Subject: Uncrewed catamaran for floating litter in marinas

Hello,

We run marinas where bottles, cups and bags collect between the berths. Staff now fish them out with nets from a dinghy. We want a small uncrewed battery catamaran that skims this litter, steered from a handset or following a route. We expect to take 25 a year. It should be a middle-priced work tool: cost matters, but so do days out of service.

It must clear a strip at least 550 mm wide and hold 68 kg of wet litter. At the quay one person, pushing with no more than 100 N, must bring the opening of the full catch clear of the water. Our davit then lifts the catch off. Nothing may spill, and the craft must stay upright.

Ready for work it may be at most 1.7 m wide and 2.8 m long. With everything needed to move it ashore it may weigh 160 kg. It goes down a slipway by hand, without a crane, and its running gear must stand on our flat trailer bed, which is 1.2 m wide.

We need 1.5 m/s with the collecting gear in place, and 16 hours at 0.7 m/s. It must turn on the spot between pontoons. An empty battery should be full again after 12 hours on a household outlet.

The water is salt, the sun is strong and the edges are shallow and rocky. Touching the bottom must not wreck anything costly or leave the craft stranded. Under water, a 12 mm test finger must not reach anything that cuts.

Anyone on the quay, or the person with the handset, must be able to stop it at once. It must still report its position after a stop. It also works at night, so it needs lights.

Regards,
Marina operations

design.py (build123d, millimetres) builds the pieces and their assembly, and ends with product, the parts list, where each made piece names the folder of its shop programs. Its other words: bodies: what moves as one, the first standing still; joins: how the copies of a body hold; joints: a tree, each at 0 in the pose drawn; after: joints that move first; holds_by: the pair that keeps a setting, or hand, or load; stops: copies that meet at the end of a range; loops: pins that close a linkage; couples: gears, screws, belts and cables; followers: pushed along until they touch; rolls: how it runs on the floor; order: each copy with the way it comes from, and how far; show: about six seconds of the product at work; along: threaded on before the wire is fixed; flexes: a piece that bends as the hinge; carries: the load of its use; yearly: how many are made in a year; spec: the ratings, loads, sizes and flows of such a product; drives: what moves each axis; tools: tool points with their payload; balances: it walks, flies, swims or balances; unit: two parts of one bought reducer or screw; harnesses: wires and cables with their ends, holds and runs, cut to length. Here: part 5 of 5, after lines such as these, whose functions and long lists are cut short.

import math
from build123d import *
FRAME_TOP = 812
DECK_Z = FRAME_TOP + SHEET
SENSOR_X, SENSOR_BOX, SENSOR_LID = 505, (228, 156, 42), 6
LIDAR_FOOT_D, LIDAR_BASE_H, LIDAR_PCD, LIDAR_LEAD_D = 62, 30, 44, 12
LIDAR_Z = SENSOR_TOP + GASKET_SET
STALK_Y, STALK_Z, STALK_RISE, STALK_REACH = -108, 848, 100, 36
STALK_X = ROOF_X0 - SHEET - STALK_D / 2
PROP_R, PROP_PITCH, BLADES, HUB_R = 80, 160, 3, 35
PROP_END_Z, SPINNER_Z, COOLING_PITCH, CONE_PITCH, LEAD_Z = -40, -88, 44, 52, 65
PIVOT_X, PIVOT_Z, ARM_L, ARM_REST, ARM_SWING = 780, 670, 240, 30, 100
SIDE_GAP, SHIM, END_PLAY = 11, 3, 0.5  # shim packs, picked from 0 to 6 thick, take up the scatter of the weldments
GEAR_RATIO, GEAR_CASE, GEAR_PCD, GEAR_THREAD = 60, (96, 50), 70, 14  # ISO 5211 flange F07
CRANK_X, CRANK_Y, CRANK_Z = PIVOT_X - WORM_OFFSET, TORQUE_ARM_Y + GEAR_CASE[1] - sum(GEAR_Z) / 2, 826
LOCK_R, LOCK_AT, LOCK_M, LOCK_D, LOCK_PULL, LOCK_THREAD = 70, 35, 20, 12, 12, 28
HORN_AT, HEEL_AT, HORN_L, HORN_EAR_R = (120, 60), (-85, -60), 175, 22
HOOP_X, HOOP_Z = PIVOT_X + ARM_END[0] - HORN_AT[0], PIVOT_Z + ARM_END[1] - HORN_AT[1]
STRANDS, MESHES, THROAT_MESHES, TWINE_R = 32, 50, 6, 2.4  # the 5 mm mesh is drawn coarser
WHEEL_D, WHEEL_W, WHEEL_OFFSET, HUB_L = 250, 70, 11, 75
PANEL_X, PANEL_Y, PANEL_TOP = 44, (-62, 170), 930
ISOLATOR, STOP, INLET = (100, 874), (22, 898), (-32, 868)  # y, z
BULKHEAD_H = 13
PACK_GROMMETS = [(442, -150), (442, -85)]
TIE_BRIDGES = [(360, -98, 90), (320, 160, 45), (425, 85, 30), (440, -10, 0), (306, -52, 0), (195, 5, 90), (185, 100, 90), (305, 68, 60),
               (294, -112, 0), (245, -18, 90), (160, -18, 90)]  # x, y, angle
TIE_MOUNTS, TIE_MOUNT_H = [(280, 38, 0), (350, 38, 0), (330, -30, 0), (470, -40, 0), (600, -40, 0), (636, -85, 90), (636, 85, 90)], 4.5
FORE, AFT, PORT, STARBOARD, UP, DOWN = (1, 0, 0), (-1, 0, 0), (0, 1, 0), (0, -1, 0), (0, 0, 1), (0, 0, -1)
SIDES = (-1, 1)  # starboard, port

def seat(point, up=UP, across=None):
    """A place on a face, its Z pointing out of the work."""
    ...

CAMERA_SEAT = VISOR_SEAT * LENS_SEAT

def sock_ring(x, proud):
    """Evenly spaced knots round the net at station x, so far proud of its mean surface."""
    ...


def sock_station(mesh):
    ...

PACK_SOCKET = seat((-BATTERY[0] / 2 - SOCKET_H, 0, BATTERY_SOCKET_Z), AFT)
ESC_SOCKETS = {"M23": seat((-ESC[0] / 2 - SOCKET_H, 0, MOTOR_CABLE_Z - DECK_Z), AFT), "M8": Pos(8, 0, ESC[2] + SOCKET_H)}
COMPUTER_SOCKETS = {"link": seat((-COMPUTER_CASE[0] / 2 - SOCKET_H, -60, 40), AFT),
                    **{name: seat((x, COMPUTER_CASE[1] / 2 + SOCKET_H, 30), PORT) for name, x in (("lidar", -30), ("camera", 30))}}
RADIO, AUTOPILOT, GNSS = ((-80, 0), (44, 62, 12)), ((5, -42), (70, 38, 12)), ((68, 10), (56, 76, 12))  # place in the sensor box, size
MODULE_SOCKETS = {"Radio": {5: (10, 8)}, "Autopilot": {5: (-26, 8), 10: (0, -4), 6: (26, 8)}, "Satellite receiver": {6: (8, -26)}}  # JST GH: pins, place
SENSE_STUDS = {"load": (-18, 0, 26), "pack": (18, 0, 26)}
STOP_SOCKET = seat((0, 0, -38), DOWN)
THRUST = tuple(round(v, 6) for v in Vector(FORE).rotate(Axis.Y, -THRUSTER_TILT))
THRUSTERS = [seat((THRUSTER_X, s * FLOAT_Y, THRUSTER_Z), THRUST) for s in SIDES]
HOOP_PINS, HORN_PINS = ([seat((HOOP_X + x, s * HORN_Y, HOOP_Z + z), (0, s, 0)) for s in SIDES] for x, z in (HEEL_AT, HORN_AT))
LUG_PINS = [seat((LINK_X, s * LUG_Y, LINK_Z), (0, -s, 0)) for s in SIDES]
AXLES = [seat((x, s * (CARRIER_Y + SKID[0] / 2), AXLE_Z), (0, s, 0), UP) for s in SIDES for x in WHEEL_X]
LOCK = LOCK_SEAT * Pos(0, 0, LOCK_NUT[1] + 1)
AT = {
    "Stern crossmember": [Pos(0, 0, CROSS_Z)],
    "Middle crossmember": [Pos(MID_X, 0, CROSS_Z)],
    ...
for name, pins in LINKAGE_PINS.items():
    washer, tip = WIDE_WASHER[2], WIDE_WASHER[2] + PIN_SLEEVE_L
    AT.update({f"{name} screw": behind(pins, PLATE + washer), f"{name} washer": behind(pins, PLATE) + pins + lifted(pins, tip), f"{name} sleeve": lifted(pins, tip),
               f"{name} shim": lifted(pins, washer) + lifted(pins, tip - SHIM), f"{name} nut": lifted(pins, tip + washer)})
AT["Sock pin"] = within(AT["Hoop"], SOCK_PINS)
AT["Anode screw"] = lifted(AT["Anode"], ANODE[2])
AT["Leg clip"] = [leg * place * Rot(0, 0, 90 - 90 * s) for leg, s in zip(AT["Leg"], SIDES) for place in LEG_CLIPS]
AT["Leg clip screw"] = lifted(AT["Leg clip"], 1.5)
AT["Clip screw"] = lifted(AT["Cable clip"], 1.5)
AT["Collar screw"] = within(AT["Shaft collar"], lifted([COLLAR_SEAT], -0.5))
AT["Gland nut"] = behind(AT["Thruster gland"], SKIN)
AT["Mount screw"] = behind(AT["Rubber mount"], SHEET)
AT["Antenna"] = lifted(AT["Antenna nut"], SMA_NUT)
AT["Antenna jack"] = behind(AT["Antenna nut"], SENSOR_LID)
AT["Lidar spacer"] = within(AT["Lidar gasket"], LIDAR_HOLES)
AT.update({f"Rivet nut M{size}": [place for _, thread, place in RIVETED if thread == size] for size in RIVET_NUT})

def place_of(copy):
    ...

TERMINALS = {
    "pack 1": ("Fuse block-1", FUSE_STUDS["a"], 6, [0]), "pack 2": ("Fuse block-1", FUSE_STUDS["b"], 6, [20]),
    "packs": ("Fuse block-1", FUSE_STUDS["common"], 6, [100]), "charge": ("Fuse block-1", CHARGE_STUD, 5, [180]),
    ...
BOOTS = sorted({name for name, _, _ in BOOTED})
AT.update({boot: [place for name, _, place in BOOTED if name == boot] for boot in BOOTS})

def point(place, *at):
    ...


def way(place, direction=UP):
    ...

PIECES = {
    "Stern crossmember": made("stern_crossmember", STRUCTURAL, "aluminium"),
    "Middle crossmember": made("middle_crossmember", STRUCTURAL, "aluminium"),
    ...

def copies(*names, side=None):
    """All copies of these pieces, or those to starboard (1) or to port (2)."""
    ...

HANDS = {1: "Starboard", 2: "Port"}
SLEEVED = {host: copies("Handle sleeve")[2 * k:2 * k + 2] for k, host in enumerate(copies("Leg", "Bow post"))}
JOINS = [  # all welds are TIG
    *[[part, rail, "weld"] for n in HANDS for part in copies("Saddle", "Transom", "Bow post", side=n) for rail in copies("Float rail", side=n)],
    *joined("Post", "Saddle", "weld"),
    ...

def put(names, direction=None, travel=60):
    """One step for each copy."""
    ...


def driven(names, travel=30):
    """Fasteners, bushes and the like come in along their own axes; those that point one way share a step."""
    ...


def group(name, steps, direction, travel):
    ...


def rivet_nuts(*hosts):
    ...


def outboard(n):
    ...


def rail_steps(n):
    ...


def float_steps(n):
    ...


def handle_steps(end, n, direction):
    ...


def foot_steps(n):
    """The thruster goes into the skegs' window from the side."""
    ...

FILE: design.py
def leg_steps(n):
    return group(f"leg {n}", [*put([f"Leg-{n}"]), *driven(SLEEVED[f"Leg-{n}"], 60), *rivet_nuts(f"Leg-{n}"), *driven(copies("Leg sleeve", "Kick sleeve", side=n), 70),
                              *driven(copies("Anode", "Anode screw", "Leg clip", "Leg clip screw", side=n)), *handle_steps("Stern", n, AFT),
                              *driven(copies("Stern handle nut", side=n))], AFT, 200)


def trolley_steps():
    wheels = [{"put": list(wheel), "from": list(outboard(n)), "travel": 100} for n in HANDS for wheel in zip(copies("Wheel rim", side=n), copies("Tyre", side=n))]
    return group("trolley", [
        *put(["Wheel beam-1"]), *put(copies("Cross tie"), UP), *put(["Wheel beam-2"], DOWN), *rivet_nuts(*copies("Cross tie")), *driven(copies("Chock", "Chock screw"), 70),
        *driven(copies("Axle", "Axle washer", "Axle bolt"), 70), *wheels, *driven(copies("Wheel washer", "Linchpin"), 40)], DOWN, 250)


def pin_steps(name):
    """A washer and shims are slid into the gap; the sleeve goes through bush and shims, and the bolt through all from behind."""
    washers, shims = copies(f"{name} washer"), copies(f"{name} shim")
    return [*put(washers[2:4] + shims[:2], DOWN, 40),
            *driven([*copies(f"{name} sleeve"), *shims[2:]], 22), *driven(washers[:2] + washers[4:], 10), *driven(copies(f"{name} screw"), 55), *driven(copies(f"{name} nut"), 20)]


def arm_steps():
    """The shafts are driven in from outboard, before the floats and the bow caps are there; the gearbox is slid on after the shafts, and finds its own place."""
    hoop = [*put(["Hoop-1"]), *put(copies("Hoop horn"), FORE), *driven(copies("Intake guide", "Guide screw"))]
    gearbox = [*put(["Torque arm-1"]), *driven(["Anchor bush-1"]), *unit(("Gearbox", "Worm wheel", "Worm"), PORT, 40), *driven(copies("Gearbox bolt"))]
    return [*driven(copies("Pivot bush")),
            *group("arm", [*put(["Arm tube-1"]), *put(["Arm plate-1"], STARBOARD), *put(["Arm plate-2"], PORT), *driven(copies("Hoop bush"))], DOWN, 150),
            *put(copies("Pivot shim"), FORE), *driven(copies("Pivot pin", "Drive shaft"), 80), *driven(copies("Cross pin", "Key"), 45),
            *driven(["Anchor washer-1"]), *group("gearbox", gearbox, PORT, 70), *driven([*copies("Anchor washer")[1:], "Anchor bolt-1", "Anchor nut-1"], 50),
            *group("lock", [{"put": copies("Lock body", "Lock plunger")}, *put(["Lock nut-1"], PORT, 40)], STARBOARD, 50),
            *group("hoop", hoop, DOWN, 200), *pin_steps("Horn"),
            *[step for n in HANDS for step in group(f"link {n}", [*put([f"Link-{n}"]), *driven(copies("Link bush", side=n))], AFT, 60)],
            *pin_steps("Link"), *pin_steps("Hoop")]


def unit(names, direction, travel):
    """The fixed and the moving part of a bought unit go in together."""
    return [{"put": copies(*names), "from": list(direction), "travel": travel}]


THROUGH_STERN = [[-360, 0, 0], [0, 0, -120], [-700, 0, 0]]  # the way under the tow bar
ORDER = [
    *put(["Stern crossmember-1"]), *rail_steps(1), *rail_steps(2),
    *put(copies("Middle crossmember", "Front crossmember", "Inner bearer", "Outer bearer", "Aft bearer"), UP), *put(copies("Pivot lug"), DOWN),
    *rivet_nuts(*copies("Stern crossmember", "Middle crossmember", "Front crossmember", "Inner bearer", "Outer bearer", "Aft bearer")),
    *put(copies("Leg bracket"), AFT), *driven(copies("Bracket washer", "Bracket bolt", "Bracket nut")),
    *driven(copies("Cable clip", "Clip screw")),
    *handle_steps("Bow", 1, FORE), *handle_steps("Bow", 2, FORE), *driven(copies("Bow handle nut")),
    *arm_steps(),
    *put(copies("Tow bar pad", "Tow bar"), AFT, 150), *driven(copies("Tow bar washer", "Tow bar bolt"), 150),
    *put(copies("Rail pad"), DOWN), *float_steps(1), *float_steps(2), *driven(copies("Float washer", "Float bolt"), 100), *driven(copies("Float nut")),
    *leg_steps(1), *leg_steps(2), *driven(copies("Leg washer", "Leg bolt"), 90), *driven(copies("Leg nut")),
    *foot_steps(1), *foot_steps(2), *driven(copies("Kick washer", "Kick bolt", "Shear bolt"), 90), *driven(copies("Kick nut", "Shear nut")),
    *trolley_steps(), {"put": copies("Trolley strap"), "in_place": "tied"},
    {"group": "battery tray", "steps": [*put(["Battery tray-1"]), *driven(copies("Door clinch nut"), 10)]},
    {"put": ["@battery tray"], "path": [[0, 0, -20], *THROUGH_STERN]}, *driven(copies("Battery tray screw")),
    *group("deck", [*put(["Deck plate-1"]), *driven(copies("Deck clinch nut"), 10)], UP, 120),
    *put(copies("Fore deck", "Stern beam"), UP, 120), *driven(copies("Crank", "Crank pin")),
    *[step for n, hand in HANDS.items() for step in group(f"bow cap {n}", [*put([f"{hand} bow cap-1"]), *driven([f"Cap clinch nut-{n}"], 10)], UP, 200)],
    *[{"put": [nut], "path": [[-330, 0, 0], [0, 150 * s, 0]]} for nut, s in zip(copies("Bow cap nut"), SIDES)],
    *group("tray", [*put(["Equipment tray-1"]), *driven(copies("Bridge clinch nut", "Stalk clinch nut", "Unit clinch nut", "Tray grommet"), 10),
                    *group("control box", [*put(["Control box-1"]), *put(copies("Rubber mount"), DOWN, 20), *driven(copies("Board spacer")),
                                           *driven(copies("Control board", "Board screw"), 60),
                                           *driven([*copies("Control gland", "Autopilot socket", "Light socket"), "Box vent-1"])], UP, 80),
                    *driven(copies("Mount screw"))], UP, 100),
    *put(["Switch panel-1"], UP), *driven(copies("Deck screw")), *driven(copies("Thruster gland", "Gland nut")),
    *unit(("Isolator", "Isolator knob"), FORE, 40), *unit(("Stop switch", "Stop button"), AFT, 50),
    *driven(copies("Charge inlet", "Isolator nut", "Panel nut"), 40),
    *put(copies("Speed controller", "Fuse block", "Logic fuse", "Contactor", "Shunt", "Computer"), UP, 100), *driven(copies("Unit screw")),
    *group("stalk", [*put(["Stalk-1"]), *put(["Stalk foot-1"], FORE, 30), *driven(["Stern light-1"])], UP, 80), *driven(copies("Stalk screw")),
    *[{"put": [pack], "path": THROUGH_STERN} for pack in copies("Battery")],
    {"put": copies("Battery strap"), "in_place": "tied"}, *put(["Battery door-1"], AFT), *driven(copies("Door screw")),
    *driven(copies(*BOOTS), 20), *driven(copies("Control gasket", "Control lid", "Control lid screw")),
    {"group": "bridge", "steps": [
        *put(["Bridge-1"]), *put(copies("Sensor box", "Starboard light", "Port light"), UP),
        *group("camera", [*put(["Camera bracket-1"]), *driven(copies("Visor clinch nut"), 10), *put(["Camera-1"], way(CAMERA_SEAT, DOWN), 20),
                          *driven(copies("Camera screw"))], AFT, 40),
        *driven([*copies("Sensor box screw", "Light screw", "Visor screw", "Roof gland", "Tie mount"), "Box vent-2"]),
        *put(copies("Radio", "Autopilot", "Satellite receiver"), UP)]},
    {"put": ["@bridge"], "path": [[0, 0, 2], [150, 0, 6], [0, 0, 200]]}, *driven(copies("Bridge screw"), 20),
    *driven(copies("Sensor gasket")),
    *group("sensor lid", [*put(["Sensor lid-1"]), *driven(copies("Lidar gasket", "Lidar spacer")), *unit(("Lidar base", "Lidar head"), UP, 30),
                          *driven(copies("Lidar screw", "Antenna jack", "Antenna nut", "Antenna"))], UP, 45),
    *driven(copies("Sensor lid screw")),
    *put(copies("Starboard cover", "Port cover"), UP, 220), *driven(copies("Cover screw", "Cover side screw")),
    {"put": ["Sock throat-1", "Sock-1"], "in_place": "threaded"}, {"put": ["Sock strap-1"], "in_place": "threaded"}, *driven(copies("Sock pin"), 15),
]


# Rails
#   Pack    25.6 V, 58 A: two packs, each through 40 A in Fuse block-1, the isolator, and back through the shunt.
#   Charge  25.6 V, 15 A: from the inlet through its own 20 A way of Fuse block-1, ahead of the isolator.
#   Drive   25.6 V, 56 A: from the contactor through 2 x 40 A in Fuse block-2 to the speed controllers.
#   Logic   25.6 V, 1.2 A: ahead of the contactor, through the 3 A logic fuse to J1 of the control board; it stays on after a stop.
#   12 V, 2 A: converter U1, for the computer (J6) and the lights (J2, J5).     5 V, 2 A: converter U2, for the sensor box (J4).
# Loads
#   Starboard and port motor: Speed controller-1 and -2, by the thruster cables; throttles from the autopilot through J4 and J3. No brakes or encoders.
#   Contactor coil: J1.3 and J1.4, in series with the stop button (J2.1, J2.2), the handset's switch and the watchdog; each of them cuts both drives.
#   Lidar and camera: USB from the computer.     Radio and satellite receiver: from the autopilot.     Shunt: J1.5 and J1.6.
#   Battery gauge: U4 on the control board digitises the shunt's and the pack's voltage, and the autopilot reads it by I2C (J4.5, J4.10).
# Protection
#   Silicone wire: 6 mm2 behind 20 A, 10 mm2 behind 40 A, and 16 mm2 (100 A) on all that both packs feed.
#   Lugs are tinned and closed by adhesive heat-shrink; studs are painted with liquid rubber, and the power studs get boots. All plugs in the open are IP67,
#   those of the packs with two-hole seals.
#   Every gland closes on one round jacket, and every breakout is potted. The bridge comes off after four M12 plugs are undone, a leg after one M23.


def end(copy, by, place=Pos(), **more):
    """A socket or lead of a unit; it comes out along the place's Z."""
    frame = place_of(copy) * place
    return {"on": copy, "by": by, "at": point(frame, 0, 0, 0), "out": way(frame), "row": way(frame, FORE), **more}


def lug(copy, stud, size, angle, layer=0):
    """A ring lug that leaves its stud at this angle from the bow; layer counts the lugs under it."""
    return {"on": copy, "by": f"ring M{size}", "at": point(place_of(copy) * Pos(*stud), 0, 0, 1.6 * layer), "out": way(Rot(0, 0, angle), FORE), "row": UP}


def terminal(name, layer=0):
    copy, stud, size, angles = TERMINALS[name]
    return lug(copy, stud, size, angles[layer], layer)


def breakout(at, along):
    """The jacket ends in a potted boot, and the cores go on."""
    return {"by": "strip", "at": at, "along": along}


def header(ref):
    return {"board": "Control board-1", "ref": ref, "fitted_in_place": True}


def module(name, size, pins, **more):
    return end(f"{name}-1", f"JST GH {pins}", Pos(*MODULE_SOCKETS[name][pins], size[2]), **more)


def gland(copy, **more):
    return {"by": copy, "at": point(place_of(copy), 0, 0, 8), "along": way(place_of(copy)), **more}


def clip(copy):
    return {"by": copy, "at": point(place_of(copy), -16, 0, 7), "along": way(place_of(copy), PORT)}


def roof_tie(n, d):
    mount = AT["Tie mount"][n - 1]
    return {"tie": f"Tie mount-{n}", "at": point(mount, 0, 0, TIE_MOUNT_H + d / 2), "along": way(mount, FORE)}


def floor_tie(n, z):
    x, y, angle = TIE_BRIDGES[n - 1]
    return {"tie": "Equipment tray-1", "at": [x, y, z], "along": way(Rot(0, 0, angle), PORT)}


def cores(nets, amps):
    """Pin to pin; the supply and its return carry the current."""
    colours = iter(("white", "brown", "green", "yellow", "grey", "pink", "blue", "violet"))
    return [[net, str(pin), str(pin), *(("red", amps) if net[0] == "+" else ("black", amps) if net == "GND" else (next(colours), 0.01))]
            for pin, net in enumerate(nets.split(), 1)]


def thruster_cables(n, arch):
    """Out of the switch panel and over the stern beam to a plug pair under it; then down the leg, and in a bight that lets the foot kick up to the motor."""
    s, hand = SIDES[n - 1], HANDS[n]
    inner, outer = map(clip, copies("Cable clip", side=n)[::s])
    upper, lower = map(clip, copies("Leg clip", side=n))
    cable = {"kind": "3x4 cable", "d": 10.1,
             "cores": [[phase, str(pin), str(pin), colour, 23] for pin, (phase, colour) in enumerate(zip("UVW", ("brown", "black", "grey")), 1)]}
    plug = {"by": "M23 3", "at": [-46, (inner["at"][1] + outer["at"][1]) / 2, 759.5], "keyed": "by their sides"}
    return [patch(f"{hand} thruster", UNITS_IN, cable,
                  end(f"Speed controller-{n}", "M23 3", ESC_SOCKETS["M23"], fitted_in_place=True, keyed="by the insert's coding"),
                  {**plug, "out": [0, -s, 0], "mates": f"{hand} motor.a"}, 69, gland(f"Thruster gland-{n}"), *arch, inner, 46),
            patch(f"{hand} motor", UNITS_IN, cable, {**plug, "out": [0, s, 0], "mates": f"{hand} thruster.b"},
                  end(f"Stator-{n}", "lead", seat((HUB_R, 0, LEAD_Z), FORE)), 46, outer, 255, [-56, s * 503, 735], [-62, s * 506, 640], upper, 81, lower,
                  290, [-100, s * 495, 415], [-200, s * 470, 385], clip(f"Duct clip-{n}"), 92)]


def pack_lead(n, ties, runs):
    return {"name": f"{HANDS[n]} pack", "after": UNITS_IN,
            "ends": {"pack": end(f"Battery-{n}", "M40 2", PACK_SOCKET, keyed="either pack serves"), "plus": terminal(f"pack {n}"), "minus": terminal("shunt pack", n - 1)},
            "holds": {**{f"tie{k}": floor_tie(k, FRAME_TOP - 6.5) for k in ties}, "fork": {"at": [*PACK_GROMMETS[n - 1], DECK_Z + 14], "along": UP}},
            "runs": runs,
            "wires": [[f"PACK{n}", "pack.1", "plus.1", PLUS, 29], ["PACK_MINUS", "pack.2", "minus.1", MINUS, 29]]}


def single_run(name, after, first, second, run):
    """From end to end; the holds stand in the run among its lengths and points."""
    holds = {f"hold{k}": step for k, step in enumerate(run) if isinstance(step, dict)}
    return {"name": name, "after": after, "ends": {"a": first, "b": second}, "holds": holds,
            "runs": [["a", *[f"hold{k}" if isinstance(step, dict) else step for k, step in enumerate(run)], "b"]]}


def strap(name, net, size, amps, first, second, *run):
    return {**single_run(name, UNITS_IN, first, second, run), "wires": [[net, "a.1", "b.1", size, amps]]}


def patch(name, after, cable, first, second, *run):
    return {**single_run(name, after, first, second, run), "cables": [{**cable, "from": "a", "to": "b"}]}


def pigtail(name, ref, socket, nets, amps):
    """The potted wires of a bulkhead socket, inside the control box."""
    return {**single_run(name, UNITS_IN, {"board": "Control board-1", "ref": ref}, end(socket, "lead", seat((0, 0, -8), DOWN), pitch=1), [48]),
            "wires": [[net, f"a.{a}", f"b.{b}", f"AWG26 {colour}", load] for net, a, b, colour, load in cores(nets, amps)]}


def bulkhead(socket, pins):
    return end(socket, f"M12 {pins}", Pos(0, 0, BULKHEAD_H), after=BRIDGE_ON)


UNITS_IN, BRIDGE_READY, BRIDGE_ON, LID_ON = "Battery strap-1", "Satellite receiver-1", "Bridge screw-4", "@sensor lid"
MAIN, PLUS, MINUS = "16 mm2 silicone red", "10 mm2 silicone red", "10 mm2 silicone black"
USB = {"kind": "USB cable", "d": 4.5, "amps": 0.5}
TWO_CORE, FOUR_CORE = {"kind": "2x0.25 cable", "d": 4.2}, {"kind": "4x0.25 cable", "d": 4.8}
AUTOPILOT_NETS, LAMP_NETS = "PWM_STARBOARD PWM_PORT ALIVE RUN GAUGE_SDA +5V GND TX RX GAUGE_SCL", "+12V LAMP_RETURN +12V LAMP_RETURN"

HARNESSES = [
    pack_lead(1, [1], [{"via": ["pack", 180, [278, -104, 762], "tie1", 150, [420, -118, 782], [442, -150, 805], "fork"], "cover": "braid"},
                       ["fork", 68, [422, -155, 852], "plus"], ["fork", 135, [425, -125, 858], [412, -85, 850], "minus"]]),
    pack_lead(2, [2, 3, 4], [{"via": ["pack", 175, [280, 160, 760], "tie2", 135, "tie3", 105, "tie4", 120, [441, -58, 783], [442, -85, 805], "fork"], "cover": "braid"},
                             ["fork", 115, [432, -100, 868], [410, -118, 855], "plus"], ["fork", 80, [455, -68, 855], "minus"]]),
    strap("Main feed", "BATTERY", MAIN, 58, terminal("packs"), terminal("isolator in"),
          92, floor_tie(5, DECK_Z + 4), 148, [275, 0, 822], floor_tie(6, DECK_Z + 4), 175, [145, 22, 842], [128, 62, 888]),
    strap("Switched feed", "SWITCHED", MAIN, 58, terminal("isolator out"), terminal("contactor in"),
          135, [135, 104, 860], floor_tie(7, DECK_Z + 4), 128, floor_tie(8, DECK_Z + 4), 140, [355, 45, 860]),
    strap("Drive feed", "DRIVE", MAIN, 56, terminal("contactor out"), terminal("drives"), 100, [412, 98, 856]),
    *[strap(f"{hand} drive plus", f"DRIVE{n}", PLUS, 28, terminal(f"drive {n}"), terminal(f"plus {n}"), 64) for n, hand in HANDS.items()],
    strap("Starboard drive minus", "GND", MINUS, 28, terminal("minus 1"), terminal("shunt load", 1), 195, [288, 80, 864], [302, 15, 858]),
    strap("Port drive minus", "GND", MINUS, 28, terminal("minus 2"), terminal("shunt load"), 120, [295, -12, 846]),
    strap("Logic feed", "SWITCHED", MAIN, 1.2, terminal("contactor in", 1), terminal("logic in"), 85, [385, 0, 858]),
    {"name": "Charge", "after": UNITS_IN,
     "ends": {"inlet": end("Charge inlet-1", "lead", seat((0, 0, -30), DOWN), pitch=8), "plus": terminal("charge"), "minus": terminal("minus 2", 1)},
     "holds": {"fork": {"at": [92, -30, 864], "along": FORE}, **{f"tie{k}": floor_tie(k, DECK_Z + 3) for k in (9, 10, 11)}},
     "runs": [["inlet", 21, "fork"], ["fork", 90, "tie11", 86, "tie10", 130, [286, -40, 819], "tie9", 73, "plus"], ["fork", 180, [150, -2, 846], [215, 8, 846], "minus"]],
     "wires": [["CHARGE", "inlet.1", "plus.1", "6 mm2 silicone red", 15], ["GND", "inlet.2", "minus.1", "6 mm2 silicone black", 15]]},
    *thruster_cables(1, [492, [-30, 135, 850], [-72, 75, 835], [-86, -10, 792], [-72, -100, 762]]),
    *thruster_cables(2, [317, [-35, 55, 832], [-80, 85, 800], [-72, 135, 764]]),
    {"name": "Supply loom", "after": UNITS_IN,
     "ends": {"board": header("J1"), "fork": breakout(point(place_of("Control gland-4"), 0, 0, 37), FORE), "fuse": terminal("logic out"), "ground": terminal("shunt load", 2),
              "load": lug("Shunt-1", SENSE_STUDS["load"], 3, -90), "pack": lug("Shunt-1", SENSE_STUDS["pack"], 3, -110),
              "coil": end("Contactor-1", "lead", Rot(0, 0, -135) * seat((27, 0, 40), FORE))},
     "holds": {"gland": gland("Control gland-4")},
     "runs": [["board", 58, "gland", 29, "fork"], ["fork", 115, [330, -50, 866], [316, -10, 836], "fuse"], ["fork", 60, "ground"],
              ["fork", 78, "load"], ["fork", 108, "pack"], ["fork", 138, [370, -40, 868], "coil"]],
     "cables": [{"kind": "6x0.25 cable", "d": 5.3, "from": "board", "to": "fork", "cores": [
         ["PACK", "1", "1", "red", 1.2], ["GND", "2", "2", "black", 1.2], ["COIL", "3", "3", "orange", 0.2], ["COIL_RETURN", "4", "4", "brown", 0.2],
         ["SHUNT_LOAD", "5", "5", "white", 0.01], ["SHUNT_PACK", "6", "6", "blue", 0.01]]}],
     "wires": [["PACK", "fork.1", "fuse.1", "0.25 mm2 red", 1.2], ["GND", "fork.2", "ground.1", "0.25 mm2 black", 1.2],
               ["COIL", "fork.3", "coil.1", "0.25 mm2 orange", 0.2], ["COIL_RETURN", "fork.4", "coil.2", "0.25 mm2 brown", 0.2],
               ["SHUNT_LOAD", "fork.5", "load.1", "0.25 mm2 white", 0.01], ["SHUNT_PACK", "fork.6", "pack.1", "0.25 mm2 blue", 0.01]]},
    {"name": "Stern loom", "after": UNITS_IN,
     "ends": {"board": header("J2"), "fork": breakout(point(place_of("Control gland-1"), 0, 0, 37), AFT),
              "stop": end("Stop switch-1", "M12 4", STOP_SOCKET, fitted_in_place=True),
              "light": end("Stern light-1", "lead", seat((0, 0, -12), DOWN))},  # its lead is spliced on in the breakout
     "holds": {"gland": gland("Control gland-1")},
     "runs": [["board", 54, "gland", 29, "fork"], ["fork", 225, [78, -80, 888], [110, -45, 902], [142, 0, 900], "stop"],
              ["fork", 275, [45, STALK_Y, 837], [22, STALK_Y, 835], [STALK_X, STALK_Y, 852], [STALK_X, STALK_Y, 948], [26, STALK_Y, 980], "light"]],
     "cables": [{**FOUR_CORE, "from": "board", "to": "fork", "cores": [
         ["+24V", "1", "1", "red", 0.2], ["COIL", "2", "2", "orange", 0.2], ["+12V", "3", "3", "grey", 0.2], ["LAMP_RETURN", "4", "4", "black", 0.2]]},
                {**TWO_CORE, "from": "fork", "to": "stop", "cores": [["+24V", "1", "1", "red", 0.2], ["COIL", "2", "2", "orange", 0.2]]}],
     "wires": [["+12V", "fork.3", "light.1", "0.25 mm2 grey", 0.2], ["LAMP_RETURN", "fork.4", "light.2", "0.25 mm2 black", 0.2]]},
    {"name": "Throttles", "after": UNITS_IN,
     "ends": {"board": header("J3"), "fork": breakout([172, 10, 885], [0.1, 0.8, 0.6]),
              **{hand.lower(): end(f"Speed controller-{n}", "M8 3", ESC_SOCKETS["M8"], keyed="by the lengths of the branches") for n, hand in HANDS.items()}},
     "holds": {"gland": gland("Control gland-2")},
     "runs": [["board", 55, "gland", 52, "fork"], ["fork", 180, [200, 100, 918], "starboard"], ["fork", 100, [200, 44, 910], "port"]],
     "cables": [{**FOUR_CORE, "from": "board", "to": "fork", "cores": cores("PWM_STARBOARD GND PWM_PORT GND", 0.01)},
                *[{**TWO_CORE, "from": "fork", "to": hand.lower(),
                   "cores": [[f"PWM_{hand.upper()}", str(2 * n - 1), "1", "white", 0.01], ["GND", str(2 * n), "3", "black", 0.01]]} for n, hand in HANDS.items()]]},
    pigtail("Light pigtail", "J5", "Light socket-1", LAMP_NETS, 0.1),
    {"name": "Side lights", "after": BRIDGE_READY,
     "ends": {"box": bulkhead("Light socket-1", 4), "fork": breakout([616, -40, 950], FORE),
              **{hand.lower(): end(f"{hand} light-1", "M8 3", seat((0, 0, 0), DOWN)) for hand in HANDS.values()}},
     "holds": {f"tie{n}": roof_tie(n, 4.8) for n in range(3, 8)},
     "runs": [["box", 160, [255, 22, 895], [285, -15, 940], "tie3", 142, "tie4", 132, "tie5", 16, "fork"],
              ["fork", 59, "tie6", 125, [645, -135, 905], "starboard"], ["fork", 145, "tie7", 125, [645, 135, 905], "port"]],
     "cables": [{**FOUR_CORE, "from": "box", "to": "fork", "cores": cores(LAMP_NETS, 0.1)},
                *[{**TWO_CORE, "from": "fork", "to": hand.lower(),
                   "cores": [["+12V", str(2 * n - 1), "1", "red", 0.1], ["LAMP_RETURN", str(2 * n), "3", "black", 0.1]]} for n, hand in HANDS.items()]]},
    patch("Computer link", UNITS_IN, {"kind": "5x0.14 twisted cable", "d": 4.5, "cores": cores("+12V GND TX RX LAMPS_WANTED", 1.1)},
          header("J6"), end("Computer-1", "M12 5", COMPUTER_SOCKETS["link"]), 55, gland("Control gland-3"), 200, [400, -108, 885]),
    pigtail("Autopilot pigtail", "J4", "Autopilot socket-1", AUTOPILOT_NETS, 0.9),
    patch("Autopilot link", BRIDGE_READY, {"kind": "10x0.08 twisted cable", "d": 4.6, "cores": cores(AUTOPILOT_NETS, 0.9)},
          bulkhead("Autopilot socket-1", 12), module("Autopilot", AUTOPILOT[1], 10, fitted_in_place=True), 140, [210, 27, 895], [235, 32, 938],
          roof_tie(1, 4.6), 71, roof_tie(2, 4.6), 160, [400, 44, 922], [436, 50, 905], gland("Roof gland-2"), 165, [460, 25, 996], [470, -8, 999], [498, -32, 999]),
    patch("Radio link", BRIDGE_ON, {"kind": "5x0.08 twisted cable", "d": 3.4, "cores": cores("+5V MODEM_TX MODEM_RX HANDSET GND", 0.4)},
          module("Autopilot", AUTOPILOT[1], 5), module("Radio", RADIO[1], 5), 90, [460, -13, 997]),
    patch("Satellite link", BRIDGE_ON, {"kind": "6x0.08 twisted cable", "d": 3.6, "cores": cores("+5V GNSS_TX GNSS_RX SCL SDA GND", 0.1)},
          module("Autopilot", AUTOPILOT[1], 6), module("Satellite receiver", GNSS[1], 6), 70, [558, -25, 998]),
    *[patch(f"{hand} aerial", BRIDGE_ON, {"kind": "coax 1.13", "d": 1.13}, end("Radio-1", "U.FL", Pos(-12, 22 * s, RADIO[1][2]), exit=[0, s, 0], keyed="by their sides"),
            end(f"Antenna jack-{n}", "lead", Pos(0, 0, 16)), 80, [405, s * 52, 970], [420, s * 64, 968]) for (n, hand), s in zip(HANDS.items(), SIDES)],
    patch("Camera lead", BRIDGE_ON, USB, end("Camera-1", "lead", seat((0, 0, -32), DOWN)),
          end("Computer-1", "M12 4", COMPUTER_SOCKETS["camera"], keyed="either USB port serves"), 200, [655, 25, 905], [625, 95, 855]),
    # A turn of spare lead lies in the sensor box, so that the lid can be set down beside it.
    patch("Lidar lead", LID_ON, USB, end("Lidar base-1", "lead", seat((0, 0, 0), DOWN)),
          end("Computer-1", "M12 4", COMPUTER_SOCKETS["lidar"], fitted_in_place=True, keyed="either USB port serves"),
          260, [526, 2, 988], [550, 30, 988], [524, 58, 988], [492, 56, 988], [472, 30, 988], [487, 5, 988], gland("Roof gland-1"), 200, [508, 40, 896], [520, 100, 880]),
]


# ---------------------------------------------------------------- product

LINKS = ["starboard link", "port link"]
SOCK_BEND = (sock_station(THROAT_MESHES), 0, min(knot.Z for knot in sock_ring(sock_station(THROAT_MESHES), 0)))
WHEELS = ["starboard aft wheel", "starboard front wheel", "port aft wheel", "port front wheel"]

product = {
    "name": "Litter-skimming catamaran",
    "yearly": 25,
    "pieces": PIECES,
    "bodies": {
        "hull": ["Stern crossmember-1"],
        **{f"{hand.lower()} propeller": [f"{hand} propeller-1", *copies("Rotor", "Bearing inner ring", "Shaft collar", "Collar screw", "Propeller screw", side=n)] for n, hand in HANDS.items()},
        "arm": copies("Arm tube", "Arm plate", "Hoop bush", "Pivot pin", "Drive shaft", "Cross pin", "Pivot shim", "Key", "Worm wheel"),
        "crank": copies("Crank", "Crank pin", "Worm"),
        "bag": copies("Hoop", "Hoop horn", "Intake guide", "Guide screw", "Sock throat", "Sock pin", "Sock strap",
                      *[f"{name} {part}" for name in ("Hoop", "Horn") for part in ("screw", "washer", "sleeve", "shim", "nut")]),
        "tail": ["Sock-1"],
        **{link: copies("Link", "Link bush", side=n) for n, link in zip(HANDS, LINKS)},
        "plunger": ["Lock plunger-1"], "scanner": ["Lidar head-1"], "knob": ["Isolator knob-1"], "button": ["Stop button-1"],
        **{wheel: [f"Wheel rim-{k + 1}", f"Tyre-{k + 1}"] for k, wheel in enumerate(WHEELS)},
    },
    "joins": JOINS,
    "joints": [
        *[{"name": f"{hand.lower()} propeller", "type": "hinge", "on": "hull", "moves": f"{hand.lower()} propeller",
           "at": point(THRUSTERS[n - 1], 0, 0, 0), "axis": THRUST} for n, hand in HANDS.items()],
        {"name": "arm lock", "type": "slide", "on": "hull", "moves": "plunger", "at": point(LOCK, 0, 0, 0), "axis": STARBOARD, "range": [0, LOCK_PULL]},
        # 17 turns raise the hoop. The arm is rated 200 N m, which at the worm's efficiency of a third is 100 N on the handle; 68 kg ask 155 N m at most.
        {"name": "crank", "type": "hinge", "on": "hull", "moves": "crank", "at": [CRANK_X, CRANK_Y, PIVOT_Z], "axis": DOWN, "range": [0, ARM_SWING * GEAR_RATIO],
         "after": {"arm lock": LOCK_PULL}, "holds_by": ["Gearbox-1", "Worm-1"]},
        {"name": "bag arm", "type": "hinge", "on": "hull", "moves": "arm", "at": [PIVOT_X, 0, PIVOT_Z], "axis": STARBOARD, "range": [0, ARM_SWING],
         "after": {"arm lock": LOCK_PULL}, "holds_by": ["Gearbox-1", "Worm wheel-1"]},  # under way the lock takes knocks off the worm
        {"name": "bag hoop", "type": "hinge", "on": "arm", "moves": "bag", "at": [HOOP_X + HORN_AT[0], 0, HOOP_Z + HORN_AT[1]], "axis": STARBOARD},
        # The net is limp
        {"name": "sock", "type": "hinge", "on": "bag", "moves": "tail", "at": point(AT["Hoop"][0], *SOCK_BEND), "axis": PORT, "range": [-20, 70], "flexes": "Sock-1"},
        *[{"name": link, "type": "hinge", "on": "hull", "moves": link, "at": point(pin, 0, 0, SIDE_GAP), "axis": STARBOARD} for link, pin in zip(LINKS, LUG_PINS)],
        {"name": "lidar", "type": "hinge", "on": "hull", "moves": "scanner", "at": [SENSOR_X, 0, LIDAR_Z + LIDAR_BASE_H], "axis": UP},
        {"name": "isolator", "type": "hinge", "on": "hull", "moves": "knob", "at": [PANEL_X, *ISOLATOR], "axis": FORE, "range": [0, 90],
         "holds_by": ["Isolator-1", "Isolator knob-1"]},
        {"name": "stop", "type": "slide", "on": "hull", "moves": "button", "at": [PANEL_X, *STOP], "axis": FORE, "range": [0, 4],
         "holds_by": ["Stop switch-1", "Stop button-1"]},
        *[{"name": wheel, "type": "hinge", "on": "hull", "moves": wheel, "at": point(axle, 0, 0, WHEEL_OFFSET + HUB_L / 2), "axis": PORT}
          for wheel, axle in zip(WHEELS, AXLES)],
    ],
    "loops": [{"between": [link, "bag"], "at": point(pin, 0, 0, SIDE_GAP), "axis": PORT} for link, pin in zip(LINKS, HOOP_PINS)],
    "couples": [{"follows": "bag arm", "drive": "crank", "ratio": 1 / GEAR_RATIO, "between": ["Worm wheel-1", "Worm-1"], "unit": True}],
    "followers": [{"joint": "sock", "between": ["Sock-1", "Cross tie-1"], "toward": -1}],  # ashore it lies on the trolley
    "stops": [{"joint": "bag arm", "at": end, "between": ["Worm wheel-1", "Gearbox-1"]} for end in (0, ARM_SWING)],
    "drives": [
        # 0.106 N m/A, held to 28 A and 3 N m by the controllers: about 200 N each at rest (1,600 rpm), and 100 N at 2.2 m/s (1,800 rpm).
        # With the sock the craft makes about 1.8 m/s, and runs about 20 h at 0.7 m/s.
        # Full thrust trims the craft 6 degrees by the stern at most, even with its noses held; the controllers ramp it over 3 s.
        *[{"joint": f"{hand.lower()} propeller", "by": [f"Stator-{n}", f"Rotor-{n}"], "rated": 3, "peak": 6, "speed": 11400} for n, hand in HANDS.items()],
        {"joint": "lidar", "by": ["Lidar base-1", "Lidar head-1"], "rated": 0.02, "peak": 0.04, "speed": 3600},
    ],
    # The catch floats in the sock; but arm, gearbox and floats bear all of it as dead weight on the hoop, anywhere in the swing.
    "tools": [{"on": "Hoop-1", "at": [HOOP_X, 0, HOOP_Z], "payload_kg": 68}],
    "balances": True,  # it floats
    "rolls": {"along": FORE, "wheels": [[wheel, f"Tyre-{k + 1}"] for k, wheel in enumerate(WHEELS)]},
    "carries": [{"on": ["Hoop-1"], "newtons": 670}],
    "harnesses": HARNESSES,
    "order": ORDER,
    "show": [
        {"move": {"roll": 700, "starboard propeller": 2160, "port propeller": -2160, "lidar": 1080}, "seconds": 3, "steady": True},
        {"move": {"arm lock": LOCK_PULL}, "seconds": 0.4},
        {"move": {"crank": ARM_SWING * GEAR_RATIO}, "seconds": 3},
        {"move": {"arm lock": 0}, "seconds": 0.4},
    ],
    # 10,500 g of the mass are the foam in the floats, which has no piece of its own
    "spec": {"grams": 150800, "size": [None, 1524, None], "volts": 25.6,
             "work": [{"drive": "crank", "by": "hand", "out": "bag arm", "travel": ARM_SWING, "newtons": 200000}]},
}
